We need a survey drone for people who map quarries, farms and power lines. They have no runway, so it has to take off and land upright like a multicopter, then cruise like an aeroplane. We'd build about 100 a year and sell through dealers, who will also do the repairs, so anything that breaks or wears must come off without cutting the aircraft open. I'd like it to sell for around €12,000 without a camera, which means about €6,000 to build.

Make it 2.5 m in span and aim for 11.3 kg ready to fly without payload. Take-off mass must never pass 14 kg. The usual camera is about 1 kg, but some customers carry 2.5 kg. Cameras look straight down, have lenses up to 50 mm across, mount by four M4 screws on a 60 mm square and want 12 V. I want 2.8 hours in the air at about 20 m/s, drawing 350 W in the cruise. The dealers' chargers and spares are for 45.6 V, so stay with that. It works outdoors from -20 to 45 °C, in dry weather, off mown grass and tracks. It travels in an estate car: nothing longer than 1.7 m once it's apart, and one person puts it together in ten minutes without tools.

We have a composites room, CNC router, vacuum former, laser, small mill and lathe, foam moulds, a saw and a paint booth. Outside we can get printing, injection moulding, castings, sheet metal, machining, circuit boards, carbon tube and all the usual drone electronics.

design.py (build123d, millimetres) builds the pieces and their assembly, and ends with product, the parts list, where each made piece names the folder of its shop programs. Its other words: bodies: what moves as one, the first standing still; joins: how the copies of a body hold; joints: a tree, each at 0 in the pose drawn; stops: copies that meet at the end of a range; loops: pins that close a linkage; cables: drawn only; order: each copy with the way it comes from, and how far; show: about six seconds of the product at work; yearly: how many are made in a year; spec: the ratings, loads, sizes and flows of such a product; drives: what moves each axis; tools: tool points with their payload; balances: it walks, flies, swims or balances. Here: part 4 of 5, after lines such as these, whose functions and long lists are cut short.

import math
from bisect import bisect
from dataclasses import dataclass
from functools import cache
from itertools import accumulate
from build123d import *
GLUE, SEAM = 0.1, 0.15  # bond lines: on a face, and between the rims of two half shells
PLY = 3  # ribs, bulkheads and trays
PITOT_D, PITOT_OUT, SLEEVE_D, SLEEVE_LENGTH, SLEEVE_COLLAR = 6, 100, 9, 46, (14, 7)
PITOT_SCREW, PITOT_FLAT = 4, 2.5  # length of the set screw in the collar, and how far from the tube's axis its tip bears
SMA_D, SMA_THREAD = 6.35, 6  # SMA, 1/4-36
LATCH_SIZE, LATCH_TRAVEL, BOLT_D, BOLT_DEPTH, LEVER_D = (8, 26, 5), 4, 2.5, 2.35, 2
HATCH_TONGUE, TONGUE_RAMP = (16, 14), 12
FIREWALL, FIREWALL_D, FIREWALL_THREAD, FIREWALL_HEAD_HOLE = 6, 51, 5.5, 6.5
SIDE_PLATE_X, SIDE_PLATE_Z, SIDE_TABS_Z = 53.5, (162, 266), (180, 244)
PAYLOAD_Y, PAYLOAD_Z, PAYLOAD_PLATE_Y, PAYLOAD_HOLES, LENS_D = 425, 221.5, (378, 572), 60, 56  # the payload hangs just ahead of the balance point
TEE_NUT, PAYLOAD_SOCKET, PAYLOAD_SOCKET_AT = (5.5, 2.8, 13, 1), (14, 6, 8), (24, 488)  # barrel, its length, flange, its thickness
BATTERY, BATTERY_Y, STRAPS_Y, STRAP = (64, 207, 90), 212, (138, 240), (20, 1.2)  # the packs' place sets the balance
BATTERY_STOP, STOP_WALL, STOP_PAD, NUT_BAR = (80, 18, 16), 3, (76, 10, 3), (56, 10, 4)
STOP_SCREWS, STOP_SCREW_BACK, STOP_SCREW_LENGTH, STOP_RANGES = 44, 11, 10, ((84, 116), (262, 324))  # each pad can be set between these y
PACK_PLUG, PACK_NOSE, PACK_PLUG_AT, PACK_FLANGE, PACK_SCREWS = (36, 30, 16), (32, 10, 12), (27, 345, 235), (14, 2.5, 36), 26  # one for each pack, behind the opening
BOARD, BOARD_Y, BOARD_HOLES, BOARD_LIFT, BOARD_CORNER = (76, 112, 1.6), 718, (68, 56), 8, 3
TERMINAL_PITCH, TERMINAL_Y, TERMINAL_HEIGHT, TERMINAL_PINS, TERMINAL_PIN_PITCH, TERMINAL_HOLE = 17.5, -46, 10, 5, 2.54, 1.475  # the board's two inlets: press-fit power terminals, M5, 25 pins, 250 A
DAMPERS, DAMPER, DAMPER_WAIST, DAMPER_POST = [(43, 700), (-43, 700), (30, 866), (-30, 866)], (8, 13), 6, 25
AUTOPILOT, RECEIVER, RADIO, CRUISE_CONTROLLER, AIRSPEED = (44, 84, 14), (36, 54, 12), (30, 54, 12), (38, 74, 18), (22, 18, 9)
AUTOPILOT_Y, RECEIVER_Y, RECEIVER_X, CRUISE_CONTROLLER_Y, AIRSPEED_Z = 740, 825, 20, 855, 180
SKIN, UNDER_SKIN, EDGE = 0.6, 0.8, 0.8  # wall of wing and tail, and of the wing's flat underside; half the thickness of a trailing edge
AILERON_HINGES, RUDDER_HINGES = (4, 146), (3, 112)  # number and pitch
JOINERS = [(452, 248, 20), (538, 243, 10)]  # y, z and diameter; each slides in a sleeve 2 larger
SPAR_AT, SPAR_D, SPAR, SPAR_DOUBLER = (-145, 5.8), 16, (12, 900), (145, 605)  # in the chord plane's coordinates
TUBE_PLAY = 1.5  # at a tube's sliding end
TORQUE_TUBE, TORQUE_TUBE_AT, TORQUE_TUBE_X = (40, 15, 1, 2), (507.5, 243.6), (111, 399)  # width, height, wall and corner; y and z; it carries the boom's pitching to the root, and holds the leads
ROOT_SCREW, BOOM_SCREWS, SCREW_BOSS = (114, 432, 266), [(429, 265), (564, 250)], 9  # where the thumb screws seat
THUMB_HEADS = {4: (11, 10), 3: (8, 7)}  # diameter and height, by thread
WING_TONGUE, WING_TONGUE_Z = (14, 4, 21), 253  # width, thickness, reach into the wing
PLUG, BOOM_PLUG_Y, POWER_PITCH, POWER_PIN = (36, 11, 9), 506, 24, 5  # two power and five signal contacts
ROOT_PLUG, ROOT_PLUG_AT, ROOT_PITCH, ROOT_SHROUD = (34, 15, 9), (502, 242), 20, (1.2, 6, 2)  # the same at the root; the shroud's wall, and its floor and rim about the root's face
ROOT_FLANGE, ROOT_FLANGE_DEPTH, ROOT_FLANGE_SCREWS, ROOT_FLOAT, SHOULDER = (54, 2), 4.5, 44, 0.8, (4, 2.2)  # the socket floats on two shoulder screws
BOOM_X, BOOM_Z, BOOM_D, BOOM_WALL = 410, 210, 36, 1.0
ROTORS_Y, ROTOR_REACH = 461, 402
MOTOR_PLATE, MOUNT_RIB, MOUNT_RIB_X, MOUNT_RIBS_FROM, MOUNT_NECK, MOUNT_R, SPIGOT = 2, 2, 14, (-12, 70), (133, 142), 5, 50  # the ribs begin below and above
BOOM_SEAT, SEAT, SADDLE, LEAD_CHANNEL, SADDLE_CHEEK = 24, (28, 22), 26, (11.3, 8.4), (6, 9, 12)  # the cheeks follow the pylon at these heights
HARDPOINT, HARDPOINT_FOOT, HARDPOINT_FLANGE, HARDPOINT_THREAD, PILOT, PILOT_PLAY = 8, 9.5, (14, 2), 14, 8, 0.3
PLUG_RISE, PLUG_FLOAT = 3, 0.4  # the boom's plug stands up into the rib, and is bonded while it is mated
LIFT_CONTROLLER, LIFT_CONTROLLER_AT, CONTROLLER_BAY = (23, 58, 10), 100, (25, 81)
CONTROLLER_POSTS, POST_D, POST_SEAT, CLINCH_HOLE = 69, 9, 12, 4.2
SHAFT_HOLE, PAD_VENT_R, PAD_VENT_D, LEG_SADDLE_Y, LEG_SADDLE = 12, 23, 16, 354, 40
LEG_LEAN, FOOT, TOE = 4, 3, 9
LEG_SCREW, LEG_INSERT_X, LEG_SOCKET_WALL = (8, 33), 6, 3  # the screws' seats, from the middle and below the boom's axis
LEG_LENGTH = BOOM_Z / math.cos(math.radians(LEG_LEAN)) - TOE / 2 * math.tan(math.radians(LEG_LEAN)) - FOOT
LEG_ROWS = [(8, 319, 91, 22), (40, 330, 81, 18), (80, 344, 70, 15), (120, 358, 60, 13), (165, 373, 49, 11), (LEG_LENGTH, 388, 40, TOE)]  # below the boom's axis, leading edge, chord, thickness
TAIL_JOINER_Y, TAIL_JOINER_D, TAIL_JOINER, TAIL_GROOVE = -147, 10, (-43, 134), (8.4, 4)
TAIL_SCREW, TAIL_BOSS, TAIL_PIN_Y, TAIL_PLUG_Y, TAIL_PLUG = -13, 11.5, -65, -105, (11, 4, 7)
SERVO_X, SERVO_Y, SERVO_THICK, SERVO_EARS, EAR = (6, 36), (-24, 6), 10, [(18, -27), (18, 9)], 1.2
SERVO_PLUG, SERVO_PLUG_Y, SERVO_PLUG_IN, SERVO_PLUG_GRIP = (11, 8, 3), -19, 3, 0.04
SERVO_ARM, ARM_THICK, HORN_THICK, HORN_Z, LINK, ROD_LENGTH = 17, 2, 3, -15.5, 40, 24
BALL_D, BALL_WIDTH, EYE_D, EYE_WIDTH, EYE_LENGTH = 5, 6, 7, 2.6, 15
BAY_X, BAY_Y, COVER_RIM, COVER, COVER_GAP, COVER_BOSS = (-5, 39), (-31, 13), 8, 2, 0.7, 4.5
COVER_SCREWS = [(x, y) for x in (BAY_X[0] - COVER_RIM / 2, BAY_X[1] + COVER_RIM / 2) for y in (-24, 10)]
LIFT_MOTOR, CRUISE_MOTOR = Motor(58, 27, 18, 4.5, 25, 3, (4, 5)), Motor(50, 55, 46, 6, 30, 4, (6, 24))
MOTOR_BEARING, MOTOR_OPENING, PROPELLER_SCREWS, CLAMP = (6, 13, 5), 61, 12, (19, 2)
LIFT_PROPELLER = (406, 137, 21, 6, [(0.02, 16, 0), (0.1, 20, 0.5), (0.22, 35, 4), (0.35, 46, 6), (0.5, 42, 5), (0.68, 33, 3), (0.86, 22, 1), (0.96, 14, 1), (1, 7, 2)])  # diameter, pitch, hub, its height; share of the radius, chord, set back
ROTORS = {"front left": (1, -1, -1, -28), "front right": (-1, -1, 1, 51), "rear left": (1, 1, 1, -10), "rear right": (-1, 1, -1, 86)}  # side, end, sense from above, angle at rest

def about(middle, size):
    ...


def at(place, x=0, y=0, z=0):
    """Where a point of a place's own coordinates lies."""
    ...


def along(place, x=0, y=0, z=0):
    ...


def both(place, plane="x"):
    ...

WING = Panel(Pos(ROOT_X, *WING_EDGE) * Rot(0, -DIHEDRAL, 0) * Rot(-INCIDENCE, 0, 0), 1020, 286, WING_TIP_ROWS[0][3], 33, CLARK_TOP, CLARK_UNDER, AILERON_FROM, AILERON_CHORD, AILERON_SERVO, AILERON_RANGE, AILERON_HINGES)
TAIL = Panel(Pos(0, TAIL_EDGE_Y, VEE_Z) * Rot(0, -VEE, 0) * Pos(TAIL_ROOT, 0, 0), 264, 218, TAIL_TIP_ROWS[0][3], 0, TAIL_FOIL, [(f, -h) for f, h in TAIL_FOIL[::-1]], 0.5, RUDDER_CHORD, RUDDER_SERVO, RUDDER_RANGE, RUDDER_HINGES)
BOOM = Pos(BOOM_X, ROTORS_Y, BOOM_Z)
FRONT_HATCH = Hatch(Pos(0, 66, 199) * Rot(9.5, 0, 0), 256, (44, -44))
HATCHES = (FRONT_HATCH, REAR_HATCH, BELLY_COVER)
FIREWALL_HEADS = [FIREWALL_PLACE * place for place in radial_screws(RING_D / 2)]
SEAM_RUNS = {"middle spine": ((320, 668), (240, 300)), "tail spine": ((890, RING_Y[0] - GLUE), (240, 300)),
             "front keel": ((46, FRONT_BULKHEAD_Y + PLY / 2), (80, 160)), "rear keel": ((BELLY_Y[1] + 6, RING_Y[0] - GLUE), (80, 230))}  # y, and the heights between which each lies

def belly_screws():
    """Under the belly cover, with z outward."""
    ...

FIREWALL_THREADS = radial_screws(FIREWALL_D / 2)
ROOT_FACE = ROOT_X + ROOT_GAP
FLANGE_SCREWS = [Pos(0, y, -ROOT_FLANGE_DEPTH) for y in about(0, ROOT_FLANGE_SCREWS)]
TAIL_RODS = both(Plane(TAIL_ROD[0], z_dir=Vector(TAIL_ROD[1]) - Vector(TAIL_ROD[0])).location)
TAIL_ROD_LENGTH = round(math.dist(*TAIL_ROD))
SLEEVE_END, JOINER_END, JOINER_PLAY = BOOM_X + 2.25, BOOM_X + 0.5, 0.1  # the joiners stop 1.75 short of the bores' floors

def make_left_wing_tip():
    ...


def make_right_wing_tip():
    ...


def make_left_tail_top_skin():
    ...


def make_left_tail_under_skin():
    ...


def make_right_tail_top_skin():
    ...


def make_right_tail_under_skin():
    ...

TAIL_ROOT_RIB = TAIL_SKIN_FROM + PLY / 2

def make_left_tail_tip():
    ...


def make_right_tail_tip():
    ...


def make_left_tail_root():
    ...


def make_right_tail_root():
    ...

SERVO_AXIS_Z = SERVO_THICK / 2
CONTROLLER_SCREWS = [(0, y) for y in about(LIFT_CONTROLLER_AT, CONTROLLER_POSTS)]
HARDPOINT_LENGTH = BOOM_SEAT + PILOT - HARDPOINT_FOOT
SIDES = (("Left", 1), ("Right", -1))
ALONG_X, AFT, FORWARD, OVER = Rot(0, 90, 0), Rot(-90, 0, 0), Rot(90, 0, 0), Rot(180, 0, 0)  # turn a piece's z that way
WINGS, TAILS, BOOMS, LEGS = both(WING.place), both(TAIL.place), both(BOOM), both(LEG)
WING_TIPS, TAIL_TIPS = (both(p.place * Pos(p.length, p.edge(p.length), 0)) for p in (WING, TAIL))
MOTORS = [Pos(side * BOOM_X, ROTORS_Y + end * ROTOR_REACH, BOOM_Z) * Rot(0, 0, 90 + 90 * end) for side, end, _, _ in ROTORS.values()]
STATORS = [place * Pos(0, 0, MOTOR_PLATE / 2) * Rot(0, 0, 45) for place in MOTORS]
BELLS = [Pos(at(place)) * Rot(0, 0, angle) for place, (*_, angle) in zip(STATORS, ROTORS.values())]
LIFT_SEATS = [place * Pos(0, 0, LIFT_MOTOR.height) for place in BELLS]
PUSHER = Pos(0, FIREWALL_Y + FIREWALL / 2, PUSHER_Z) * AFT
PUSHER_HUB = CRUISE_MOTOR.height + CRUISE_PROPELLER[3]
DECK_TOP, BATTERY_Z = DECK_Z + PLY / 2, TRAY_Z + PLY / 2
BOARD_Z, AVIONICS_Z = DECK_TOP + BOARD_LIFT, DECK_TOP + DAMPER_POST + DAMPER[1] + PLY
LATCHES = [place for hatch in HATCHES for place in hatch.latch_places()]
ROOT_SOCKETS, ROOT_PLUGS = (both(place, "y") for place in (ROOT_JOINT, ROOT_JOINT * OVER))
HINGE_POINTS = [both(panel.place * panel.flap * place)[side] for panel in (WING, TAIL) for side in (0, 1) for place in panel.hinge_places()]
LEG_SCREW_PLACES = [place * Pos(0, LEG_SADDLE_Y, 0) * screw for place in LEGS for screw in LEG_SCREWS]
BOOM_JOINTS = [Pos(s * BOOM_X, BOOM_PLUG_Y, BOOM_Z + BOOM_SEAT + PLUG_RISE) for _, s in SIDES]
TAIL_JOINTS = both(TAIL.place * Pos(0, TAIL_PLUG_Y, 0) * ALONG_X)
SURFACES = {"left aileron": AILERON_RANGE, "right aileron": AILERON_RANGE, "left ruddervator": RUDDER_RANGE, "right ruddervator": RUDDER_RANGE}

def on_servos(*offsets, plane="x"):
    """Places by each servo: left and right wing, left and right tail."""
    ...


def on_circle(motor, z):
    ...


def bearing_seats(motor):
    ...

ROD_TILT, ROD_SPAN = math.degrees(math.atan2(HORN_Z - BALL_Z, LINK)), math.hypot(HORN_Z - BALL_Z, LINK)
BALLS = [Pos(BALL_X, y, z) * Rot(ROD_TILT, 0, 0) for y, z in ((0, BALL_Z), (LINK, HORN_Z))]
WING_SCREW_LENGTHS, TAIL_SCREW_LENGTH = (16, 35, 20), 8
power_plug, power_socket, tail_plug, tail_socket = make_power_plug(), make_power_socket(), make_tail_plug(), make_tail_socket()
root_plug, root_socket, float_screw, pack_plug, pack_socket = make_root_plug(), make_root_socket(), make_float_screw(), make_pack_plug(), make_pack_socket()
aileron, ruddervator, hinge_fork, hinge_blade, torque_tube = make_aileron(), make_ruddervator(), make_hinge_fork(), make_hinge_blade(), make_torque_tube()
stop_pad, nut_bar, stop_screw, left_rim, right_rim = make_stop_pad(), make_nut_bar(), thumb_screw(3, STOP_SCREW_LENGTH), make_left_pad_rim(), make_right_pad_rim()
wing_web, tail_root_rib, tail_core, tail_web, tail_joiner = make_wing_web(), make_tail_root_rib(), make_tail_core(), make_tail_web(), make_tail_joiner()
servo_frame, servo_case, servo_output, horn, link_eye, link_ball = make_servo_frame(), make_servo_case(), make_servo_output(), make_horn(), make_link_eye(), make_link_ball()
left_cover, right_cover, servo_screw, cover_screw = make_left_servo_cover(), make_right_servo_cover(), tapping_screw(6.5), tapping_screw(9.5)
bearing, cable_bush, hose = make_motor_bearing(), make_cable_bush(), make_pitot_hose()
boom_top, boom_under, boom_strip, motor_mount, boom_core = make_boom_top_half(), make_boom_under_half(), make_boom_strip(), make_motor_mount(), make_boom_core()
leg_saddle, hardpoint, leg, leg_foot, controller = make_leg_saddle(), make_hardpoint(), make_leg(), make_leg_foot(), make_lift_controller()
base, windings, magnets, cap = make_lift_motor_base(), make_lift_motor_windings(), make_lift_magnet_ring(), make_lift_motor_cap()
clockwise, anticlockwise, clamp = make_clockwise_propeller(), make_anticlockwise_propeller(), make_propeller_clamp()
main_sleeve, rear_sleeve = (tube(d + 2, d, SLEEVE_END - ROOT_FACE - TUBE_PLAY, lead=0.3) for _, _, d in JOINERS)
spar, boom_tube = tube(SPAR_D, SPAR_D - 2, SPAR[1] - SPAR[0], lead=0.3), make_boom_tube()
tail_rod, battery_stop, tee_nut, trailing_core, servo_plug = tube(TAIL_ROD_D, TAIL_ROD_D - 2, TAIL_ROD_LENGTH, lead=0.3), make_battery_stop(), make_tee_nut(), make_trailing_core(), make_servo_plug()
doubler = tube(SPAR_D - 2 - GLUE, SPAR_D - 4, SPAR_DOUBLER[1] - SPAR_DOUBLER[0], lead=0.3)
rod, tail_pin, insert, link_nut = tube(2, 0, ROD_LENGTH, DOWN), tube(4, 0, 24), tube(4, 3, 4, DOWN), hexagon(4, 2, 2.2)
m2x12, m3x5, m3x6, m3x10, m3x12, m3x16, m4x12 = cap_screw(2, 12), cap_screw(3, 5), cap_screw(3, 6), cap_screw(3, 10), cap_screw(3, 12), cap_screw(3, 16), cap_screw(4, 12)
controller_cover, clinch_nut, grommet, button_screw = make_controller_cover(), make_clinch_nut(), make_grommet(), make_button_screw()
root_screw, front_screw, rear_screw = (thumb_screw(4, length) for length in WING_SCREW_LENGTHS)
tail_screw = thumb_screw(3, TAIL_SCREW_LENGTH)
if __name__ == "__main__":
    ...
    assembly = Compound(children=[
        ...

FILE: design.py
        *[place * rear_sleeve for place in both(Pos(ROOT_FACE + TUBE_PLAY, *JOINERS[1][:2]) * ALONG_X)],  # Rear wing sleeve
        *[place * spar for place in both(WING.place * Pos(SPAR[0], *SPAR_AT) * ALONG_X)],  # Wing spar
        *[place * doubler for place in both(WING.place * Pos(SPAR_DOUBLER[0], *SPAR_AT) * ALONG_X)],  # Spar doubler
        *[place * torque_tube for place in both(Pos(TORQUE_TUBE_X[0], *TORQUE_TUBE_AT) * ALONG_X)],  # Torque tube
        *[place * wing_web for place in both(WING.place * WING.flap)],  # Wing web
        WING_TIPS[0] * make_left_wing_tip(),  # Left wing tip-1
        WING_TIPS[1] * make_right_wing_tip(),  # Right wing tip-1
        *[place * aileron for place in both(WING.place * WING.flap)],  # Aileron
        *[place * hinge_fork for place in HINGE_POINTS],  # Hinge fork
        *[place * hinge_blade for place in HINGE_POINTS],  # Hinge blade
        *[place * root_socket for place in ROOT_SOCKETS],  # Root socket
        *[place * root_plug for place in ROOT_PLUGS],  # Root plug
        *[place * screw * insert for place in ROOT_SOCKETS + ROOT_PLUGS for screw in FLANGE_SCREWS],  # Root insert
        *[place * screw * float_screw for place in ROOT_SOCKETS for screw in FLANGE_SCREWS],  # Float screw
        *[place * screw * Pos(0, 0, ROOT_FLANGE[1]) * button_screw for place in ROOT_PLUGS for screw in FLANGE_SCREWS],  # Root plug screw, nylon patch
        *[place * OVER * power_socket for place in BOOM_JOINTS],  # Power socket
        *[place * power_plug for place in BOOM_JOINTS],  # Power plug
        *[place * root_screw for place in both(Pos(ROOT_SCREW))],  # Root thumb screw
        *[place * front_screw for place in both(Pos(BOOM_X, *BOOM_SCREWS[0]))],  # Front boom thumb screw
        *[place * rear_screw for place in both(Pos(BOOM_X, *BOOM_SCREWS[1]))],  # Rear boom thumb screw
        TAILS[0] * make_left_tail_root(),  # Left tail root-1
        TAILS[1] * make_right_tail_root(),  # Right tail root-1
        TAILS[0] * make_left_tail_top_skin(),  # Left tail top skin-1
        TAILS[0] * make_left_tail_under_skin(),  # Left tail under skin-1
        TAILS[1] * make_right_tail_top_skin(),  # Right tail top skin-1
        TAILS[1] * make_right_tail_under_skin(),  # Right tail under skin-1
        *[place * tail_root_rib for place in both(TAIL.station(TAIL_ROOT_RIB), "z")],  # Tail root rib
        *[place * tail_core for place in both(TAIL.place, "z")],  # Tail core
        *[place * tail_web for place in both(TAIL.place * TAIL.flap)],  # Tail web
        *[place * tail_joiner for place in both(TAIL.place * Pos(TAIL_JOINER[0], TAIL_JOINER_Y, 0) * ALONG_X)],  # Tail joiner
        *[place * tail_pin for place in both(TAIL.place * Pos(-12, TAIL_PIN_Y, 0) * ALONG_X)],  # Tail pin
        TAIL_TIPS[0] * make_left_tail_tip(),  # Left tail tip-1
        TAIL_TIPS[1] * make_right_tail_tip(),  # Right tail tip-1
        *[place * ruddervator for place in both(TAIL.place * TAIL.flap)],  # Ruddervator
        *[place * tail_socket for place in TAIL_JOINTS],  # Tail socket
        *[place * OVER * tail_plug for place in TAIL_JOINTS],  # Tail plug
        *[place * insert for place in both(TAIL.place * Pos(TAIL_SCREW, TAIL_JOINER_Y, TAIL_BOSS))],  # Tail insert
        *[place * tail_screw for place in both(TAIL.place * Pos(TAIL_SCREW, TAIL_JOINER_Y, TAIL_GROOVE[0] / 2 + TAIL_SCREW_LENGTH))],  # Tail thumb screw
        *[place * servo_frame for place in on_servos(Pos(sum(BAY_X) / 2, 0, SKIN + GLUE))],  # Servo frame
        *[place * left_cover for place in on_servos(Pos())[::2]],  # Left servo cover
        *[place * right_cover for place in on_servos(Pos())[1::2]],  # Right servo cover
        *[place * servo_case for place in on_servos(Pos(0, 0, SERVO_AXIS_Z), plane="z")],  # Servo case
        *[place * servo_output for place in on_servos(Pos(0, 0, SERVO_AXIS_Z), plane="y")],  # Servo output
        *[place * servo_plug for place in on_servos(Pos(0, 0, SERVO_AXIS_Z), plane="z")],  # Servo plug
        *[place * servo_screw for place in on_servos(*(Pos(x, y, SERVO_AXIS_Z + EAR / 2) for x, y in SERVO_EARS))],  # Servo screw
        *[place * cover_screw for place in on_servos(*(Pos(x, y, -COVER - COVER_GAP) * OVER for x, y in COVER_SCREWS))],  # Cover screw
        *[place * horn for place in on_servos(Pos((HORN_THICK - ARM_THICK) / 2, LINK, 0))],  # Horn
        *[place * link_ball for place in on_servos(*BALLS)],  # Link ball
        *[place * link_eye for place in on_servos(BALLS[0], BALLS[1] * OVER)],  # Link eye
        *[place * rod for place in on_servos(BALLS[0] * Pos(0, (ROD_SPAN - ROD_LENGTH) / 2, 0) * FORWARD)],  # Pushrod
        *[place * m2x12 for place in on_servos(*(ball * Pos(-BALL_WIDTH / 2, 0, 0) * Rot(0, -90, 0) for ball in BALLS))],  # Link screw
        *[place * link_nut for place in on_servos(*(ball * Pos(BALL_WIDTH / 2 + thick, 0, 0) * ALONG_X for ball, thick in zip(BALLS, (ARM_THICK, HORN_THICK))))],  # Link nut
        *[place * boom_top for place in BOOMS],  # Boom top half
        *[place * boom_under for place in BOOMS],  # Boom under half
        *[place * Rot(0, 0, turn) * boom_strip for place in BOOMS for turn in (0, 180)],  # Boom strip
        *[place * AFT * boom_tube for place in BOOMS],  # Boom tube
        *[place * boom_core for place in BOOMS],  # Boom core
        *[place * Pos(0, y - ROTORS_Y, HARDPOINT_FOOT) * hardpoint for place in BOOMS for y, _ in BOOM_SCREWS],  # Hardpoint
        *[place * leg_saddle for place in both(Pos(BOOM_X, LEG_SADDLE_Y, BOOM_Z), "y")],  # Leg saddle
        *[place * leg for place in LEGS],  # Leg
        *[place * Pos(0, 0, LEG_INSERT_X) * insert for place in LEG_SCREW_PLACES],  # Leg insert
        *[place * Pos(0, 0, LEG_SCREW[0]) * button_screw for place in LEG_SCREW_PLACES],  # Leg screw, nylon patch
        *[place * Pos(0, LEG_ROWS[-1][1], -LEG_LENGTH - FOOT) * leg_foot for place in LEGS],  # Leg foot
        *[place * motor_mount for place in MOTORS],  # Motor mount
        *[place * left_rim for place in MOTORS],  # Left pad rim
        *[place * right_rim for place in MOTORS],  # Right pad rim
        *[place * Pos(x, y, MOTOR_PLATE / 2) * clinch_nut for place in MOTORS for x, y in CONTROLLER_SCREWS],  # Clinch nut
        *[place * Pos(0, PAD_VENT_R, 0) * grommet for place in MOTORS],  # Grommet
        *[place * Pos(0, LIFT_CONTROLLER_AT, -MOTOR_PLATE / 2) * OVER * controller for place in MOTORS],  # Lift controller
        *[place * controller_cover for place in MOTORS],  # Controller cover
        *[place * Pos(x, y, -POST_SEAT) * OVER * m3x16 for place in MOTORS for x, y in CONTROLLER_SCREWS],  # Controller screw, thread lock
        *[place * base for place in STATORS],  # Lift motor base
        *[place * windings for place in STATORS],  # Lift motor stator
        *[place * seat * bearing for place in STATORS for seat in bearing_seats(LIFT_MOTOR)],  # Lift motor bearing
        *[place * magnets for place in BELLS],  # Lift motor rotor
        *[place * cap for place in BELLS],  # Lift motor cap
        *[place * screw * m3x6 for place in STATORS for screw in on_circle(LIFT_MOTOR, -MOTOR_PLATE)],  # Motor screw, thread lock
        *[place * clockwise for place in LIFT_SEATS[::3]],  # Clockwise propeller
        *[place * anticlockwise for place in LIFT_SEATS[1:3]],  # Anticlockwise propeller
        *[place * Pos(0, 0, LIFT_PROPELLER[3]) * clamp for place in LIFT_SEATS],  # Propeller clamp
        *[place * Pos(x, 0, LIFT_PROPELLER[3] + CLAMP[1]) * m3x12 for place in LIFT_SEATS for x in about(0, PROPELLER_SCREWS)],  # Propeller screw, thread lock
    ])


# ---------------------------------------------------------------- the product

def xyz(point):
    return [round(v, 4) for v in point]


def copies(name, *numbers):
    return [f"{name}-{n}" for n in numbers]


def each(name, count, k=1):
    """The k-th run of count copies."""
    return copies(name, *range(count * (k - 1) + 1, count * k + 1))


def made(material, finish, *names, **more):
    return {name: {"folder": name.lower().replace(" ", "_"), "material": material, "finish": finish, **more} for name in names}


def handed(*names):
    return [f"{side} {name}" for name in names for side, _ in SIDES]


def bought(what, finish, material, grams, **more):
    return {"bought": what, "finish": finish, "material": material, "grams": grams, **more}


def thread(male, d, start, end, pitch=None):
    return {"male": male, "d": d, "pitch": pitch or {2: 0.4, 3: 0.5, 4: 0.7, 6: 1}[d], "from": xyz(start), "to": xyz(end)}


def carbon(what, grams):
    return bought(f"roll-wrapped carbon tube {what}", "black plastic", "carbon fibre", grams)


def motor_parts(name, unit, motor, grams, cap_threads):
    holes = [thread(False, motor.screw, at(place), at(place, z=-motor.base)) for place in on_circle(motor, 0)]
    return {f"{name} base": bought(unit, "black paint", "aluminium", grams[0], threads=holes), f"{name} stator": bought(unit, "copper", "copper", grams[1]),
            f"{name} bearing": bought(unit, "steel", "steel", 3), f"{name} rotor": bought(unit, "black paint", "steel", grams[2]),
            f"{name} cap": bought(unit, "aluminium", "aluminium", grams[3], threads=cap_threads)}


def knurled(d, length, grams):
    return bought(f"knurled thumb screw M{d} x {length}, head {THUMB_HEADS[d][0]}, stainless, with a nylon locking patch", "stainless steel", "stainless steel 303", grams, threads=[thread(True, d, (0, 0, 0), (0, 0, -length))])


def standoff(length, grams):
    return bought(f"hexagon standoff M3 x {length}, female-female, 5.5 across flats, aluminium", "aluminium", "aluminium", grams, threads=[thread(False, 3, (0, 0, 0), (0, 0, length))])


SERVO, BALL_LINK, LATCH = "thin wing servo 30 x 30 x 10, digital, metal gears 300:1, potentiometer, socket for its lead, 7.4 V, 0.9 N m", "ball link M2, 5 mm ball", "spring hatch latch 26 x 8, bevelled bolt, 4 mm travel"
HINGE_POINT = "pinned hinge point 3 mm, nylon with a steel pin, legs cut to 8 and 18"
WHITE, RAW = "white paint", "#e8e6e0 plastic"
PIECES = {
    **made("PC", WHITE, *handed("fuselage half", "wing top skin", "wing under skin", "tail top skin", "tail under skin"), "Front hatch", "Rear hatch", "Belly cover", "Boom top half", "Boom under half"),
    **made("PC", "clear", *(f"{run.capitalize()} strip" for run in SEAM_RUNS), "Boom strip"),
    **made("PA12", WHITE, *handed("wing tip", "tail tip", "tail root", "servo cover"), "Ventral fin", "Leg", "Horn", "Controller cover"),
    **made("PA12", RAW, *handed("stub rib", "root rib", "boom rib", "hatch rail", "bay rail", "pad rim"), "Tail frame", "Battery stop", "Belly lug", "Button seat", "Boom core", "Leg saddle", "Hatch tongue", "Servo frame"),
    **made("PA12", "black paint", "Front aerial seat", "Rear aerial seat"),
    **made("plywood", "plywood", "Nose former", "Front cradle", "Rear cradle", "Front bulkhead", "Rear bulkhead", "Tail bulkhead", "Side plate", "Payload plate", "Battery tray",
           "Equipment deck", "Avionics tray", "Tail root rib"),
    **made("foam", "#e6dfc4 plastic", *handed("inner core", "outer core"), "Trailing core", "Tail core"),
    **made("cedar", WHITE, "Aileron", "Ruddervator", "Wing web", "Tail web"),
    **made("rubber EPDM", "light grey rubber", "Leg foot", "Fin foot", "Stop pad"),
    **made("aluminium 6061-T6", "aluminium", "Motor mount", "Firewall ring"),
    **made("aluminium 6061-T6", "aluminium", "Pitot sleeve", threads=[thread(False, 3, *((0, -d / 2, SLEEVE_COLLAR[1] / 2) for d in (SLEEVE_COLLAR[0], PITOT_D)))]),
    **made("aluminium 6061-T6", "aluminium", "Firewall", threads=[thread(False, 3, at(place), at(place, z=-FIREWALL_THREAD)) for place in FIREWALL_THREADS]),
    **made("aluminium 7075-T6", "aluminium", "Tail joiner"),
    **made("aluminium 6061-T6", "aluminium", "Wing tongue", threads=[thread(False, 4, *((ROOT_SCREW[0] - ROOT_FACE, 0, z) for z in about(0, WING_TONGUE[1])))]),
    **made("aluminium 6061-T6", "aluminium", "Hardpoint", threads=[thread(False, 4, (0, 0, HARDPOINT_LENGTH), (0, 0, HARDPOINT_LENGTH - HARDPOINT_THREAD))]),
    **made("aluminium 6061-T6", "aluminium", "Nut bar", threads=[thread(False, 3, (x, 0, NUT_BAR[2]), (x, 0, 0)) for x in about(0, STOP_SCREWS)]),
    **made("FR4", "green plastic", "Power board"),
    **motor_parts("Lift motor", "brushless outrunner motor 5112, 260 KV, 48 V, 1,300 W", LIFT_MOTOR, (20, 110, 46, 28),
                  [thread(False, 3, (x, 0, LIFT_MOTOR.height), (x, 0, LIFT_MOTOR.height - 7)) for x in about(0, PROPELLER_SCREWS)]),
    **motor_parts("Pusher motor", "brushless outrunner motor 4338, 230 KV, 48 V, 2,500 W, M6 shaft with two drive pins", CRUISE_MOTOR, (30, 235, 100, 44),
                  [thread(True, 6, (0, 0, PUSHER_HUB - 2), (0, 0, CRUISE_MOTOR.height + CRUISE_MOTOR.stud[1]))]),
    "Clockwise propeller": bought("carbon propeller 16 x 5.4 inch, clockwise", "#3a3b3d plastic", "carbon fibre", 26),
    "Anticlockwise propeller": bought("carbon propeller 16 x 5.4 inch, anticlockwise", "#3a3b3d plastic", "carbon fibre", 26),
    "Pusher propeller": bought("carbon pusher propeller 17 x 12 inch, bore 6 and two holes 15 apart", "#1e1f21 plastic", "carbon fibre", 52),
    "Propeller clamp": bought("propeller clamp plate 19 x 2, holes 12 apart", "black paint", "aluminium", 1.4),
    "Lift controller": bought("brushless speed controller 60 A, 6 to 12 cells, sensorless", "black paint", "aluminium", 42),
    "Pusher controller": bought("brushless speed controller 115 A, 6 to 14 cells, sensorless", "black paint", "aluminium", 125),
    "Battery": bought("lithium polymer battery 22.8 V 25 Ah, 570 Wh, with balance lead", "#23262b plastic", "lithium polymer", 2550),  # its balance lead is left undrawn
    "Battery strap": bought("hook-and-loop battery strap 20 x 500", "black fabric", "fabric", 9, flexible=True),
    "Main fuse": bought("panel fuse holder with rear studs and MIDI fuse 175 A 58 V", "black plastic", "PA6", 32),
    "Pack plug": bought("anti-spark battery plug, keyed, shrouded, 2 x 250 A", "black plastic", "PA6", 26),
    "Pack socket": bought("anti-spark battery socket with panel flange, keyed, 2 x 250 A", "black plastic", "PA6", 28),
    "Current sensor": bought("Hall current sensor 300 A, 10 mm aperture, 5 V", "black plastic", "PA6", 12),
    "Payload socket": bought("payload socket, female, 6 contacts, 3 A", "black plastic", "PA6", 1),
    "Payload nut": bought("tee nut M4 for 3 mm plywood, flange 13, four prongs", "zinc steel", "steel", 1.3, threads=[thread(False, 4, (0, 0, TEE_NUT[3]), (0, 0, -TEE_NUT[1]))]),
    "Autopilot": bought("autopilot flight controller 5 V 3 W, with gyros, accelerometers and barometer", "#2b2d31 plastic", "ABS", 50),
    "Satellite receiver": bought("GNSS receiver for two aerials, 5 V 1 W", "black paint", "aluminium", 32),
    "Radio": bought("telemetry and command radio 900 MHz, 5 V 4 W", "dark grey paint", "aluminium", 28),
    "Airspeed sensor": bought("differential pressure airspeed sensor, I2C, 5 V", "black plastic", "ABS", 4),
    "Pitot tube": bought("pitot-static tube 6 x 150, with a flat for its set screw", "#55585c paint", "aluminium", 8),
    "Pitot screw": bought(f"set screw M3 x {PITOT_SCREW}, flat point, stainless, with a nylon locking patch", "stainless steel", "stainless steel 303", 0.2, threads=[thread(True, 3, (0, 0, 0), (0, 0, -PITOT_SCREW))]),
    "Pitot hose": bought("silicone hose 3 x 2 x 63", "clear", "silicone", 0.3),
    "Satellite aerial": bought("helical GNSS antenna 40 x 38, SMA", "black plastic", "ABS", 24, threads=[thread(False, SMA_D, (0, 0, 0), (0, 0, SMA_THREAD + 1.5), 0.706)]),
    "Aerial socket": bought("SMA bulkhead socket, 1/4-36", "brass", "brass", 3, threads=[thread(True, SMA_D, (0, 0, 0), (0, 0, SMA_THREAD), 0.706)]),
    "Radio aerial": bought("helical stub antenna 900 MHz, 6 x 55, with a 320 mm lead and MMCX plug", "black plastic", "ABS", 4),
    "Arming button": bought("arming push button 8 mm, 5 V, flange 30 x 12 with two holes 20 apart, and a lead whose plug passes an 8 mm hole", "#d9dadc plastic", "PC", 2),
    "Power plug": bought("mixed connector, male, 2 x 100 A and 5 signal contacts", "black plastic", "PA6", 10),
    "Power socket": bought("mixed connector, female, 2 x 100 A and 5 signal contacts", "black plastic", "PA6", 10),
    "Root plug": bought("blind-mate mixed connector with flange and shroud, male, 2 x 100 A and 5 signal contacts", "black plastic", "PA6", 12),
    "Root socket": bought("blind-mate mixed connector with floating flange, female, 2 x 100 A and 5 signal contacts", "black plastic", "PA6", 12),
    "Float screw": bought("float-mount shoulder screw M3 x 4, shoulder 4 x 2.2, stainless, with a nylon locking patch", "stainless steel", "stainless steel 303", 1, threads=[thread(True, 3, (0, 0, 0), (0, 0, -4))]),
    "Hinge fork": bought(HINGE_POINT, "white plastic", "PA6", 0.1),
    "Hinge blade": bought(HINGE_POINT, "white plastic", "PA6", 0.15),
    "Tail plug": bought("servo connector, male, 3 contacts, 3 A", "black plastic", "PA6", 0.6),
    "Tail socket": bought("servo connector, female, 3 contacts, 3 A", "black plastic", "PA6", 0.6),
    "Servo case": bought(SERVO, "#7b1f24 paint", "aluminium", 23),
    "Servo output": bought(SERVO, "white plastic", "PA6", 2),
    "Servo plug": bought("servo lead's plug, keyed, 3 contacts, 3 A", "black plastic", "PA6", 0.4),
    "Link eye": bought(BALL_LINK, "white plastic", "PA6", 0.3, threads=[thread(False, 2, (0, (LINK - ROD_LENGTH) / 2 - 1.5, 0), (0, EYE_LENGTH, 0))]),
    "Link ball": bought(BALL_LINK, "brass", "brass", 0.4),
    "Latch case": bought(LATCH, "black plastic", "PA6", 1.5),
    "Latch bolt": bought(LATCH, "stainless steel", "stainless steel 303", 1),
    "Damper": bought("silicone gel vibration mount 8 x 13, 1.6 N/mm, M3 male and female", "light grey rubber", "silicone", 1.5, threads=[thread(True, 3, (0, 0, 0), (0, 0, -6)), thread(False, 3, (0, 0, DAMPER[1]), (0, 0, DAMPER[1] - 4.5))]),
    "Cable bush": bought("rubber cable bush for a 10 mm hole, 7 bore, 6 long", "black rubber", "rubber EPDM", 0.4),
    "Board standoff": standoff(BOARD_LIFT, 0.4), "Tray standoff": standoff(DAMPER_POST, 1.3),
    "Main joiner": carbon(f"20 x 16 x {2 * JOINER_END:.0f}, ground", 139), "Rear joiner": carbon(f"10 x 8 x {2 * JOINER_END:.0f}, ground", 35),
    "Main centre sleeve": carbon("22 x 20 x 200", 20), "Rear centre sleeve": carbon("12 x 10 x 200", 11),
    "Main wing sleeve": carbon("22 x 20 x 311", 32), "Rear wing sleeve": carbon("12 x 10 x 311", 17),
    "Wing spar": carbon(f"16 x 14 x {SPAR[1] - SPAR[0]}", 65), "Spar doubler": carbon("14 x 12 x 460, ground", 28), "Tail rod": carbon(f"14 x 12 x {TAIL_ROD_LENGTH}", 50),
    "Boom tube": bought("roll-wrapped square carbon tube 18 x 18 x 1, 514 long", "black plastic", "carbon fibre", 54),
    "Torque tube": bought(f"rectangular carbon tube 40 x 15 x 1, braided at 45 degrees, {TORQUE_TUBE_X[1] - TORQUE_TUBE_X[0]} long", "black plastic", "carbon fibre", 46),
    "Stop thumb screw": knurled(3, STOP_SCREW_LENGTH, 2.6), "Belly thumb screw": knurled(3, TAIL_SCREW_LENGTH, 2.5),
    "Root thumb screw": knurled(4, WING_SCREW_LENGTHS[0], 7), "Front boom thumb screw": knurled(4, WING_SCREW_LENGTHS[1], 9),
    "Rear boom thumb screw": knurled(4, WING_SCREW_LENGTHS[2], 8), "Tail thumb screw": knurled(3, TAIL_SCREW_LENGTH, 2.5),
    "Firewall screw, nylon patch": {"bought": "ISO7380 M3x6", "finish": WHITE},  # liquid thread lock would crack the skin
    "Leg screw, nylon patch": {"bought": "ISO7380 M3x6", "finish": WHITE},
    "Grommet": bought("rubber grommet for a 16 mm hole, 16 x 12, 2 mm panel", "black rubber", "rubber", 1.4, flexible=True),
    **{name: {"bought": part} for name, part in {
        "Deck screw, thread lock": "ISO4762 M3x6", "Board screw, thread lock": "ISO4762 M3x5", "Tray screw, thread lock": "ISO4762 M3x6", "Motor screw, thread lock": "ISO4762 M3x6", "Propeller screw, thread lock": "ISO4762 M3x12",
        "Pusher screw, thread lock": "ISO4762 M4x12", "Controller screw, thread lock": "ISO4762 M3x16", "Clinch nut": "CLINCH M3", "Propeller washer": "ISO7089 M6", "Propeller nut": "ISO7040 M6", "Servo screw": "TAPPING 2.2x6.5", "Cover screw": "TAPPING 2.2x9.5",
        "Link screw": "ISO4762 M2x12", "Link nut": "ISO10511 M2", "Pushrod": "ROD M2x24", "Tail pin": "ISO2338 4x24", "Tail insert": "INSERT M3x4",
        "Fin insert": "INSERT M3x4", "Fin screw, nylon patch": "ISO4762 M3x12", "Button insert": "INSERT M3x4", "Button screw, nylon patch": "ISO4762 M3x10",
        "Belly insert": "INSERT M3x4", "Root insert": "INSERT M3x4", "Leg insert": "INSERT M3x4", "Root plug screw, nylon patch": "ISO7380 M3x6", "Pack socket screw": "ISO4762 M3x10", "Pack socket nut": "ISO10511 M3"}.items()},
}

HALVES = ["Left fuselage half-1", "Right fuselage half-1"]
HATCH_COPIES = [("Front hatch-1", (1, 2)), ("Rear hatch-1", (3, 4)), ("Belly cover-1", ())]
PROPELLERS = ["Clockwise propeller-1", "Anticlockwise propeller-1", "Anticlockwise propeller-2", "Clockwise propeller-2"]
FLAPS = ["Aileron-1", "Aileron-2", "Ruddervator-1", "Ruddervator-2"]
WEBS = ["Wing web-1", "Wing web-2", "Tail web-1", "Tail web-2"]
HINGE_ENDS = [1 + count for count in accumulate((0, *[AILERON_HINGES[0]] * 2, *[RUDDER_HINGES[0]] * 2))]
HINGE_COPIES = [range(*ends) for ends in zip(HINGE_ENDS, HINGE_ENDS[1:])]
COVERS = ["Left servo cover-1", "Right servo cover-1", "Left servo cover-2", "Right servo cover-2"]
HINGES = [HINGE_POINTS[numbers[1] - 1] for numbers in HINGE_COPIES]
bodies, joins, joints, loops, stops, drives = {"airframe": []}, [], [], [], [], []


def bond(piece, *others, how="glue"):
    joins.extend([piece, other, how] for other in others)


def hinge(name, on, moves, where, axis, **more):
    joints.append({"name": name, "type": "hinge", "on": on, "moves": moves, "at": xyz(where), "axis": xyz(axis), **more})


for half in HALVES:
    bond(half, "Nose former-1", "Front cradle-1", "Rear cradle-1", "Front bulkhead-1", "Rear bulkhead-1", "Tail bulkhead-1", "Tail frame-1", "Pitot sleeve-1",
         "Belly lug-1", "Front aerial seat-1", "Rear aerial seat-1", "Firewall ring-1", *(f"{run.capitalize()} strip-1" for run in SEAM_RUNS))
bond(*HALVES)
bond("Middle spine strip-1", "Front bulkhead-1", "Rear bulkhead-1", "Button seat-1")
bond("Button seat-1", *each("Button insert", 2), how="press")
bond("Tail frame-1", *each("Fin insert", 2), how="press")
bond("Tail spine strip-1", "Tail bulkhead-1", "Tail frame-1")
bond("Front keel strip-1", "Front cradle-1", "Rear cradle-1")
bond("Rear keel strip-1", "Rear bulkhead-1", "Tail bulkhead-1", "Tail frame-1")
bond("Battery tray-1", "Front cradle-1", "Rear cradle-1", "Front bulkhead-1")
bond("Belly lug-1", *each("Belly insert", 2), how="press")  # inserts are knurled, and set with heat
bond("Payload plate-1", "Payload socket-1", "Current sensor-1")  # neutral silicone, which peels off; it also beds the fuse holder, aerial seats and tail sockets
bond("Payload plate-1", *each("Payload nut", 4), how="press")
bond("Equipment deck-1", "Rear bulkhead-1", "Tail bulkhead-1")
for seat, *units in (("Equipment deck-1", "Pusher controller-1"), ("Avionics tray-1", "Autopilot-1", "Satellite receiver-1", "Radio-1"), ("Nose former-1", "Airspeed sensor-1")):
    bond(seat, *units)  # foam tape, which peels off
bond("Ventral fin-1", "Fin foot-1", "Radio aerial-1")
bond("Pitot sleeve-1", "Nose former-1")
for barbed in ("Pitot tube-1", "Airspeed sensor-1"):
    bond(barbed, *each("Pitot hose", 2), how="press")
bond("Front bulkhead-1", "Main fuse-1", "Belly lug-1")
bond("Firewall-1", *each("Cable bush", 3), how="press")
bond("Front aerial seat-1", "Aerial socket-1")
bond("Rear aerial seat-1", "Aerial socket-2")
for strap_copy in each("Battery strap", 2):
    bond(strap_copy, "Battery tray-1", *each("Battery", 2), how="tie")  # drawn tight through a buckle and shut by hook and loop
for n, (hatch_copy, latches) in enumerate(HATCH_COPIES, 1):
    bond(hatch_copy, f"Hatch tongue-{n}", *copies("Latch case", *latches))
for half, bolts in zip(HALVES, ((1, 3), (2, 4))):
    bond(half, *copies("Latch bolt", *bolts), how="snap")  # nothing bends: the latch's own spring shoots its bolt under the skin's edge
for n, place in enumerate(LATCHES, 1):
    bodies[f"latch bolt {n}"] = [f"Latch bolt-{n}"]
    joints.append({"name": f"latch {n}", "type": "slide", "on": "airframe", "moves": f"latch bolt {n}", "at": xyz(at(place, z=-BOLT_DEPTH)), "axis": xyz(along(place, y=-1)),
                   "range": [0, LATCH_TRAVEL], "holds_by": [f"Latch case-{n}", f"Latch bolt-{n}"]})
    stops += [{"joint": f"latch {n}", "at": end, "between": [f"Latch bolt-{n}", f"Latch case-{n}"]} for end in (0, LATCH_TRAVEL)]

for n, (side, _) in enumerate(SIDES, 1):
    own = lambda *names: [f"{side} {name}-1" for name in names]
    shared = lambda *names: [f"{name}-{n}" for name in names]
    bond(f"Side plate-{n}", "Front bulkhead-1", "Rear bulkhead-1", "Payload plate-1", "Main centre sleeve-1", "Rear centre sleeve-1")
    bond(f"Tail rod-{n}", "Rear bulkhead-1")  # it slides in the other two bulkheads and the tail frame
    bond(*shared("Battery stop", "Stop pad"))
    bond(*shared("Pack socket", "Pack plug"), how="press")  # held by the grip of its contacts
    bond(*own("bay rail", "fuselage half"), "Front cradle-1", "Rear cradle-1")
    bond(*own("hatch rail", "fuselage half"), "Rear bulkhead-1", "Tail bulkhead-1")
    bond(*own("stub rib", "fuselage half"), "Main centre sleeve-1", "Rear centre sleeve-1", *shared("Wing tongue"))
    bond(*own("stub rib"), *each("Root insert", 2, n), how="press")
    bond(*own("tail root", "fuselage half"), *shared("Tail socket"))
    bond(*own("tail root"), *shared("Tail insert"), how="press")
    for seam in (own("wing top skin", "wing under skin"), own("tail top skin", "tail under skin"), shared("Boom top half", "Boom under half")):
        bond(*seam)
    for sheet_copy in own("wing top skin", "wing under skin"):
        bond(sheet_copy, *own("boom rib", "inner core", "outer core", "wing tip"), *shared("Trailing core", "Wing web"))
    for rib_copy in own("root rib", "boom rib"):
        bond(rib_copy, *shared("Main wing sleeve", "Rear wing sleeve", "Wing spar", "Torque tube"))
    bond(*shared("Wing spar", "Spar doubler"))
    bond(*own("root rib"), *each("Root insert", 2, n + 2), how="press")
    bond(*own("boom rib"), *shared("Power socket"))
    bond(*own("wing under skin"), *shared("Servo frame"))
    for sheet_copy in own("tail top skin", "tail under skin"):
        bond(sheet_copy, *own("tail tip"), *shared("Tail root rib", "Tail core", "Tail web"))
    bond(*shared("Tail root rib", "Tail joiner", "Tail pin", "Tail plug"))
    bond(*shared("Tail core", "Tail joiner"))
    bond(*own("tail under skin"), f"Servo frame-{n + 2}")
    bond(*shared("Boom tube", "Boom core", "Leg saddle"), *copies("Motor mount", n, n + 2))
    for shell_copy in shared("Boom top half", "Boom under half"):
        bond(shell_copy, *shared("Boom core"), *copies("Left pad rim", n, n + 2), *copies("Right pad rim", n, n + 2))
    for strip_copy in each("Boom strip", 2, n):
        bond(strip_copy, *shared("Boom top half", "Boom under half", "Boom core"))
    bond(*shared("Boom core"), *each("Hardpoint", 2, n), *shared("Power plug"))
    bond(*shared("Leg saddle"), *each("Leg insert", 2, n), how="press")
    bond(*shared("Leg", "Leg foot"))

for n, (name, (_, _, sense, _)) in enumerate(ROTORS.items(), 1):
    bond(f"Motor mount-{n}", f"Lift controller-{n}")  # thermal tape
    bond(f"Motor mount-{n}", *each("Clinch nut", 2, n), how="press")
    bodies[f"{name} rotor"] = [f"Lift motor rotor-{n}", f"Lift motor cap-{n}", PROPELLERS[n - 1], f"Propeller clamp-{n}", *each("Propeller screw, thread lock", 2, n)]
    hinge(f"{name} rotor", "airframe", f"{name} rotor", at(BELLS[n - 1], z=LIFT_MOTOR.ring / 2), (0, 0, sense))
    drives.append({"joint": f"{name} rotor", "by": [f"Lift motor stator-{n}", f"Lift motor rotor-{n}"], "rated": 0.75, "peak": 1.5, "speed": 8600 * 6})
bodies["pusher"] = ["Pusher motor rotor-1", "Pusher motor cap-1", "Pusher propeller-1", "Propeller washer-1", "Propeller nut-1"]
hinge("pusher", "airframe", "pusher", at(PUSHER, z=CRUISE_MOTOR.ring / 2), (0, -1, 0))
drives.append({"joint": "pusher", "by": ["Pusher motor stator-1", "Pusher motor rotor-1"], "rated": 1, "peak": 2.5, "speed": 8000 * 6})

for n, (name, travel) in enumerate(SURFACES.items(), 1):  # a positive angle lifts the trailing edge
    servo_place, (arm_ball, horn_ball) = on_servos(Pos())[n - 1], on_servos(*BALLS)[2 * n - 2:2 * n]
    pivot = lambda k: [f"{part}-{k}" for part in ("Link ball", "Link screw", "Link nut")]
    forks, blades = (copies(half, *HINGE_COPIES[n - 1]) for half in ("Hinge fork", "Hinge blade"))
    bond(WEBS[n - 1], *forks)
    bond(FLAPS[n - 1], f"Horn-{n}", *blades)
    bond(f"Servo case-{n}", f"Servo plug-{n}", how="press")
    bond(f"Pushrod-{n}", f"Link eye-{2 * n - 1}")  # the other eye turns on the rod to set the surface neutral
    bodies[name] = [FLAPS[n - 1], f"Horn-{n}", *blades, *pivot(2 * n)]
    bodies[f"{name} servo arm"] = [f"Servo output-{n}", *pivot(2 * n - 1)]
    bodies[f"{name} pushrod"] = [f"Pushrod-{n}", *each("Link eye", 2, n)]
    axis = along(servo_place, x=1)
    hinge(name, "airframe", name, at(HINGES[n - 1]), axis, range=list(travel))
    hinge(f"{name} servo", "airframe", f"{name} servo arm", at(on_servos(Pos(SERVO_X[0] + 3, 0, SERVO_AXIS_Z))[n - 1]), axis)
    hinge(f"{name} link", f"{name} servo arm", f"{name} pushrod", at(arm_ball), axis)  # both ends are balls, which work in one plane
    loops.append({"between": [f"{name} pushrod", name], "at": xyz(at(horn_ball)), "axis": xyz(axis)})
    drives.append({"joint": name, "by": [f"Servo case-{n}", f"Servo output-{n}"], "rated": 0.35, "peak": 1, "speed": 300})  # at the surface, after arm and horn


def put(names, way=None, travel=40, **more):
    step = {"put": [names] if isinstance(names, str) else list(names), **more}
    return step if way is None else {**step, "from": xyz(way), "travel": travel}


def group(name, *steps):
    return {"group": name, "steps": list(steps)}


LEFT, RIGHT, ASTERN, AHEAD, ABOVE, BELOW = Vector(1, 0, 0), Vector(-1, 0, 0), Vector(0, 1, 0), Vector(0, -1, 0), Vector(0, 0, 1), Vector(0, 0, -1)


def motor_unit(name, n):
    return [f"{name} base-{n}", f"{name} stator-{n}", *each(f"{name} bearing", 2, n), f"{name} rotor-{n}", f"{name} cap-{n}"]

def flap_and_servo(n, outboard):
    """Hangs a control surface on its panel, and fits its servo and linkage."""
    name, inward = list(SURFACES)[n - 1], along(on_servos(Pos())[n - 1], z=1)
    aft = along(HINGES[n - 1], y=1)
    return [group(name, put(FLAPS[n - 1]), put(f"Horn-{n}", -inward), *(put([f"Hinge fork-{k}", f"Hinge blade-{k}"], -aft, 25) for k in HINGE_COPIES[n - 1])), put(f"@{name}", aft, 60),
            group(f"{name} servo", put(COVERS[n - 1]), put([f"Servo case-{n}", f"Servo output-{n}"], inward), put(each("Servo screw", 2, n), inward), put(f"Servo plug-{n}", -outboard, 15)),
            put(f"@{name} servo", -inward), put(each("Cover screw", 4, n), -inward),
            group(f"{name} pushrod", put(f"Pushrod-{n}"), *(put([f"Link eye-{k}", f"Link ball-{k}"], along(on_servos(BALLS[0])[n - 1], y=way), 20) for k, way in ((2 * n - 1, -1), (2 * n, 1)))),
            put(f"@{name} pushrod", -inward), put(each("Link screw", 2, n), -outboard, 15), put(each("Link nut", 2, n), outboard, 8)]


def wing_steps(n, side, s):
    own, shared = lambda name: f"{side} {name}-1", lambda name: f"{name}-{n}"
    out, up, span = LEFT * s, along(WINGS[n - 1], z=1), along(WINGS[n - 1], x=s)
    return group(f"{side.lower()} wing", put(own("boom rib")), put(shared("Power socket"), BELOW), put([shared("Main wing sleeve"), shared("Rear wing sleeve"), shared("Torque tube")], -out),
                 put(own("root rib"), -out), put(each("Root insert", 2, n + 2), -out), put(shared("Root plug"), -out), put(each("Root plug screw, nylon patch", 2, n), -out),
                 group(f"{side.lower()} spar", put(shared("Wing spar")), put(shared("Spar doubler"), -span, SPAR_DOUBLER[1] + 10)), put(f"@{side.lower()} spar", span, 340),
                 put(own("inner core"), up), put(own("outer core"), span, 600),
                 group(f"{side.lower()} wing underside", put(own("wing under skin")), put([shared("Servo frame"), shared("Wing web"), shared("Trailing core")], up)),
                 put(f"@{side.lower()} wing underside", -up), put(own("wing top skin"), up), put(own("wing tip"), span),
                 *flap_and_servo(n, along(on_servos(Pos())[n - 1], x=s)))


def tail_steps(n, side, s):
    own, shared = lambda name: f"{side} {name}-1", lambda name: f"{name}-{n}"
    up, span = along(TAILS[n - 1], z=1), along(TAILS[n - 1], x=s)
    return group(f"{side.lower()} tail", put(shared("Tail root rib")), put([shared("Tail joiner"), shared("Tail pin"), shared("Tail plug")], span, 60), put(shared("Tail core"), span, 150),
                 group(f"{side.lower()} tail underside", put(own("tail under skin")), put([f"Servo frame-{n + 2}", shared("Tail web"), own("tail tip")], up)),
                 put(f"@{side.lower()} tail underside", -up), put(own("tail top skin"), up),
                 *flap_and_servo(n + 2, along(on_servos(Pos())[n + 1], x=s)))


def boom_steps(n, side):
    shared, foot_way = lambda name: f"{name}-{n}", along(LEGS[n - 1], z=-1)
    leg_screws = [(k, along(LEG_SCREW_PLACES[k - 1], z=1)) for k in (2 * n - 1, 2 * n)]
    return group(f"{side.lower()} boom", put(shared("Boom core")), put(each("Hardpoint", 2, n), BELOW, 50), put(shared("Boom tube"), ASTERN, 400), put(shared("Leg saddle"), AHEAD, 210),
                 *(put(f"Leg insert-{k}", way, 15) for k, way in leg_screws),
                 *(step for k, way in ((n, AHEAD), (n + 2, ASTERN)) for step in (
                     group(f"motor mount {k}", put(f"Motor mount-{k}"), put([*each("Clinch nut", 2, k), f"Grommet-{k}"], ABOVE)), put(f"@motor mount {k}", way, 60),
                     *(put(f"{hand} pad rim-{k}", along(MOTORS[k - 1], x=s)) for hand, s in SIDES))),
                 put(shared("Power plug"), ABOVE), *(put(strip_copy, way * along(BOOMS[n - 1], x=1)) for strip_copy, way in zip(each("Boom strip", 2, n), (1, -1))),
                 put(shared("Boom under half"), BELOW, 60), put(shared("Boom top half"), ABOVE), put(shared("Leg"), foot_way, 50), put(shared("Leg foot"), foot_way),
                 *(put(f"Leg screw, nylon patch-{k}", way, 15) for k, way in leg_screws),
                 *(step for k in (n, n + 2) for step in (put(motor_unit("Lift motor", k), ABOVE), put(each("Motor screw, thread lock", 4, k), BELOW), put(f"Lift controller-{k}", BELOW),
                                                         put(f"Controller cover-{k}", BELOW), put(each("Controller screw, thread lock", 2, k), BELOW))))


def hatch_steps(n, hatch, copy, latches):
    """Tongue first: the hatch slides in under the land, and swings down until its bolts spring out."""
    inside = lambda place: along(place, z=-1)
    toe = hatch.tongue_place()
    pivot = at(hatch.place) if hatch is FRONT_HATCH else at(toe, y=-HATCH_TONGUE[1] - 1)
    parts = [put([f"Latch case-{k}", f"Latch bolt-{k}"], inside(place)) for k, place in zip(latches, hatch.latch_places())]
    return [group(copy[:-2].lower(), put(copy), put(f"Hatch tongue-{n}", inside(hatch.tongue_place())), *parts),
            put(f"@{copy[:-2].lower()}", turn={"at": xyz(pivot), "axis": xyz(along(hatch.place, x=1)), "angle": round(math.degrees(9 / hatch.length))},
                path=[xyz(along(toe, y=1, z=math.tan(math.radians(TONGUE_RAMP))) * 7), xyz(along(hatch.place, z=1) * 80)])]


order = [
    group("frame", put("Payload plate-1"), put([*each("Payload nut", 4), "Payload socket-1", "Current sensor-1"], ABOVE), put("Side plate-1", LEFT), put("Side plate-2", RIGHT),
          group("front bulkhead", put("Front bulkhead-1"), put([*each("Pack socket", 2), "Main fuse-1"], AHEAD), put(each("Pack socket screw", 4), AHEAD), put(each("Pack socket nut", 4), ASTERN)),
          put("@front bulkhead", AHEAD), put("Rear bulkhead-1", ASTERN), put("Belly lug-1", ASTERN),
          *(put(f"Belly insert-{n}", along(place, z=1), 15) for n, place in enumerate(belly_screws(), 1)),
          group("deck", put("Equipment deck-1"), put(each("Board standoff", 4) + each("Tray standoff", 4), ABOVE), put(each("Deck screw, thread lock", 8), BELOW)),
          put("@deck", ASTERN), put("Tail bulkhead-1", ASTERN), put(["Main centre sleeve-1", "Rear centre sleeve-1"], LEFT, 180),
          *(step for n, (side, s) in enumerate(SIDES, 1) for step in (
              group(f"{side.lower()} stub", put(f"{side} stub rib-1"), put(f"Wing tongue-{n}", RIGHT * s), put(each("Root insert", 2, n), LEFT * s), put(f"Root socket-{n}", LEFT * s), put(each("Float screw", 2, n), LEFT * s)),
              put(f"@{side.lower()} stub", LEFT * s), put(f"{side} hatch rail-1", LEFT * s))),
          put("Rear keel strip-1", BELOW), put("Tail frame-1", ABOVE), put(each("Fin insert", 2), BELOW, 15),
          group("middle spine", put("Button seat-1"), put(each("Button insert", 2), ABOVE, 15), put("Middle spine strip-1", ABOVE)), put("@middle spine", ABOVE), put("Tail spine strip-1", ABOVE),
          *(put(f"Tail rod-{n}", along(place, z=-1), TAIL_ROD_LENGTH + 10) for n, place in enumerate(TAIL_RODS, 1)),
          put("Battery tray-1", AHEAD), put(["Front cradle-1", "Rear cradle-1"], BELOW, 130), *(put(f"{side} bay rail-1", LEFT * s) for side, s in SIDES),
          put(each("Battery stop", 2), ABOVE), put("Stop pad-1", ASTERN), put("Stop pad-2", AHEAD), put(each("Nut bar", 2), BELOW), put(each("Stop thumb screw", 4), ABOVE), put("Front keel strip-1", BELOW)),
    put(HALVES[0]), put("@frame", RIGHT, 220),
    group("nose", put("Nose former-1"), put("Airspeed sensor-1", ASTERN)), put("@nose", RIGHT, 100), put(HALVES[1], RIGHT, 140), put("Firewall ring-1", ASTERN),
    put("Pitot sleeve-1", AHEAD, 60), put("Pitot tube-1", AHEAD, 80), put("Pitot screw-1", BELOW, 12), *(put(hose_copy, ASTERN) for hose_copy in each("Pitot hose", 2)),
    put("Arming button-1", ABOVE), put(each("Button screw, nylon patch", 2), ABOVE, 20),
    *(step for n, end in enumerate(("Front", "Rear"), 1) for step in (
        group(f"{end.lower()} aerial seat", put(f"{end} aerial seat-1"), put(f"Aerial socket-{n}", BELOW)), put(f"@{end.lower()} aerial seat", ABOVE))),
    group("fin", put("Ventral fin-1"), put("Radio aerial-1", ABOVE, 70), put("Fin foot-1", BELOW)), put("@fin", BELOW), put(each("Fin screw, nylon patch", 2), BELOW, 20),
    *(step for n, (side, s) in enumerate(SIDES, 1) for step in (
        group(f"{side.lower()} tail root", put(f"{side} tail root-1"), put(f"Tail insert-{n}", along(TAILS[n - 1], z=1)), put(f"Tail socket-{n}", along(TAILS[n - 1], x=s))),
        put(f"@{side.lower()} tail root", along(TAILS[n - 1], x=s)))),
    group("pusher drive", put("Firewall-1"), put(each("Cable bush", 3), AHEAD), put(motor_unit("Pusher motor", 1), ASTERN), put(each("Pusher screw, thread lock", 4), AHEAD)), put("@pusher drive", ASTERN),
    *(put(f"Firewall screw, nylon patch-{n}", along(place, z=1), 12) for n, place in enumerate(FIREWALL_HEADS, 1)),
    put("Pusher controller-1", path=[[0, 0, 2], [0, -25, 0], [0, 0, 110]]), put("Power board-1", path=[[0, 0, 40], [0, 35, 0], [0, 0, 80]]), put(each("Board screw, thread lock", 4), ABOVE, 110), put(each("Damper", 4), ABOVE, 80), put("Avionics tray-1", ABOVE, 80), put(each("Tray screw, thread lock", 4), ABOVE, 80),
    put(["Autopilot-1", "Satellite receiver-1", "Radio-1"], ABOVE, 80), put(each("Satellite aerial", 2), ABOVE),
    put(["Main joiner-1", "Rear joiner-1"], LEFT, 530),
    *(step for n, (side, s) in enumerate(SIDES, 1) for step in (
        wing_steps(n, side, s), put(f"@{side.lower()} wing", LEFT * s, 330), put(f"Root thumb screw-{n}", ABOVE),
        tail_steps(n, side, s), put(f"@{side.lower()} tail", along(TAILS[n - 1], x=s), 60), put(f"Tail thumb screw-{n}", along(TAILS[n - 1], z=1)),
        boom_steps(n, side), put(f"@{side.lower()} boom", BELOW), put([f"Front boom thumb screw-{n}", f"Rear boom thumb screw-{n}"], ABOVE, 60))),
    *(put(pack, path=[[0, 0, 20], [0, -12, 0], [0, 0, 160]]) for pack in each("Battery", 2)), put(each("Battery strap", 2), in_place="tied"),
    put(each("Pack plug", 2), path=[[0, -60, 0], [0, 0, 80]]),
    *(step for n, (hatch, (copy, latches)) in enumerate(zip(HATCHES, HATCH_COPIES), 1) for step in hatch_steps(n, hatch, copy, latches)),
    *(put(f"Belly thumb screw-{n}", along(place, z=1), 15) for n, place in enumerate(belly_screws(), 1)),
    put(PROPELLERS, ABOVE), put(each("Propeller clamp", 4), ABOVE), put(each("Propeller screw, thread lock", 8), ABOVE),
    put("Pusher propeller-1", ASTERN), put("Propeller washer-1", ASTERN), put("Propeller nut-1", ASTERN),
]


def cable(d, colour, *points, start=None, end=None):
    """A lead through points; it leaves and arrives straight unless start or end give its way."""
    points = [Vector(p) for p in points]
    legs = [(b - a).normalized() for a, b in zip(points, points[1:])]
    ways = [Vector(start or legs[0]), *(a + b for a, b in zip(legs, legs[1:])), Vector(end or legs[-1])]
    return {"d": d, "finish": f"{colour} rubber", "through": [["airframe", xyz(p), xyz(way.normalized())] for p, way in zip(points, ways)]}


def ribbon(colours, spread, *points, **ways):
    """Thin cores, side by side."""
    return [cable(CORE, colour, *(Vector(p) + spread * CORE * k for p in points), **ways) for k, colour in enumerate(colours, -1)]


def u_turn(start, end, way):
    """Points on a half circle that bulges that way."""
    middle, half = (Vector(start) + Vector(end)) / 2, (Vector(start) - Vector(end)) / 2
    return [middle + half * math.cos(k * math.pi / 4) + way * half.length * math.sin(k * math.pi / 4) for k in range(5)]


def other_side(lead):
    return {**lead, "through": [[body, [-p[0], *p[1:]], [-way[0], *way[1:]]] for body, p, way in lead["through"]]}


POLES, AWG8, AWG12, AWG14, LOOM, LEAD, THIN, CORE = ((1, "red"), (-1, "black")), 6.5, 4.4, 3.4, 3.5, 2.5, 2, 1.1
SERVO_CORES, DATA_CORES = ("brown", "red", "orange"), ("black", "red", "yellow", "white")
BATTERY_FRONT, BATTERY_TOP, XT60_PITCH, XT90_PITCH, BOOM_OUTLET_X = BATTERY_Y - BATTERY[1] / 2, BATTERY_Z + BATTERY[2], 7.2, 10.9, 27
BOARD_FRONT, BOARD_REAR = about(BOARD_Y, BOARD[1])
OUTLET_Z, LID_Z, UNDER_SLEEVES = BOARD_Z + BOARD[2] + 4, AVIONICS_Z + AUTOPILOT[2] - 3, PAYLOAD_Z + 8
SOCKET_BACK, PLUG_BACK, (PLUG_Y, PLUG_Z) = ROOT_FACE - ROOT_PLUG[2], ROOT_FACE + ROOT_PLUG[2], ROOT_PLUG_AT
(PACK_X, PACK_Y, PACK_Z), TERMINAL_TOP = PACK_PLUG_AT, BOARD_Z + BOARD[2] + TERMINAL_HEIGHT
BOOM_SOCKET_Z, PAYLOAD_SOCKET_Z = BOOM_Z + BOOM_SEAT + PLUG_RISE + PLUG[2], PAYLOAD_Z - PLY / 2 + PAYLOAD_SOCKET[2]
CONTROLLER_FRONT, CONTROLLER_REAR = about(CRUISE_CONTROLLER_Y, CRUISE_CONTROLLER[1])
lid = lambda x, y: (x, AUTOPILOT_Y + y, LID_Z)
by_servo = lambda panel, *points: [at(panel.place * panel.servo, *p) for p in (*points, (SERVO_X[0] + SERVO_PLUG_IN - SERVO_PLUG[0], SERVO_PLUG_Y, SERVO_AXIS_Z))]


def boom_lead(d, colour, end, contact, channel_z, under, terminal):
    """From the back of the boom's plug, along the tube's flank through its saddles, then under the tube and the mount's neck to a lift controller."""
    plug_y, plug_back, side, from_motor = BOOM_PLUG_Y - ROTORS_Y + contact, BOOM_SEAT + PLUG_RISE - PLUG[2], math.copysign(1, under[0]), lambda y: end * (ROTOR_REACH - y)
    beside = lambda y: (side * (LEAD_CHANNEL[0] + 2.2), y, channel_z)
    first, last = (y - ROTORS_Y for y in ((BOOM_SCREWS[1][0] - SADDLE / 2, BOOM_SCREWS[1][0] + SADDLE) if end > 0 else (BOOM_SCREWS[0][0] + SADDLE / 2, LEG_SADDLE_Y - LEG_SADDLE / 2)))
    points = [(side * 2, plug_y, plug_back), (side * 8, plug_y + end, 13), (side * 12, plug_y + 10 * end, 7 + channel_z / 2), beside(first - 8 * end), beside(first), beside(last), beside(last + 6 * end),
              *((side * x, from_motor(y - 35 * (d == THIN)), z) for x, y, z in ((12.2, 232, -8), (10.4, 219, -10.6))), *((under[0], from_motor(y), under[1]) for y in (205 - 35 * (d == THIN), MOUNT_NECK[1] - 3)),
              (terminal[0], from_motor(LIFT_CONTROLLER_AT + LIFT_CONTROLLER[1] / 2), terminal[1])]
    return cable(d, colour, *(at(BOOM, *p) for p in points), start=(side, 0, -1))


def wing_feed(side, s, colour):
    """From a boom's outlet on the board to the root connector. Both outlets have their plus to the left, so the right-hand pair crosses over."""
    outlet = BOOM_OUTLET_X + side * s * XT90_PITCH / 2
    lead = cable(AWG12, colour, (outlet, BOARD_FRONT - 4, OUTLET_Z + 1), (outlet, BOARD_FRONT - 20, OUTLET_Z + 3), (29 + 1.6 * s * (1 + side), 616, 211 + 2 * s * (1 - side)), (33 + s * 3, 590, UNDER_SLEEVES - 3),
                 (41 + s * 2.6, 538 + 10 * (s - 1), UNDER_SLEEVES), (SIDE_PLATE_X + 2, PLUG_Y + s * ROOT_PITCH / 2, PLUG_Z - 2), (SOCKET_BACK, PLUG_Y + s * ROOT_PITCH / 2, PLUG_Z), start=AHEAD, end=LEFT)
    return lead if side > 0 else other_side(lead)
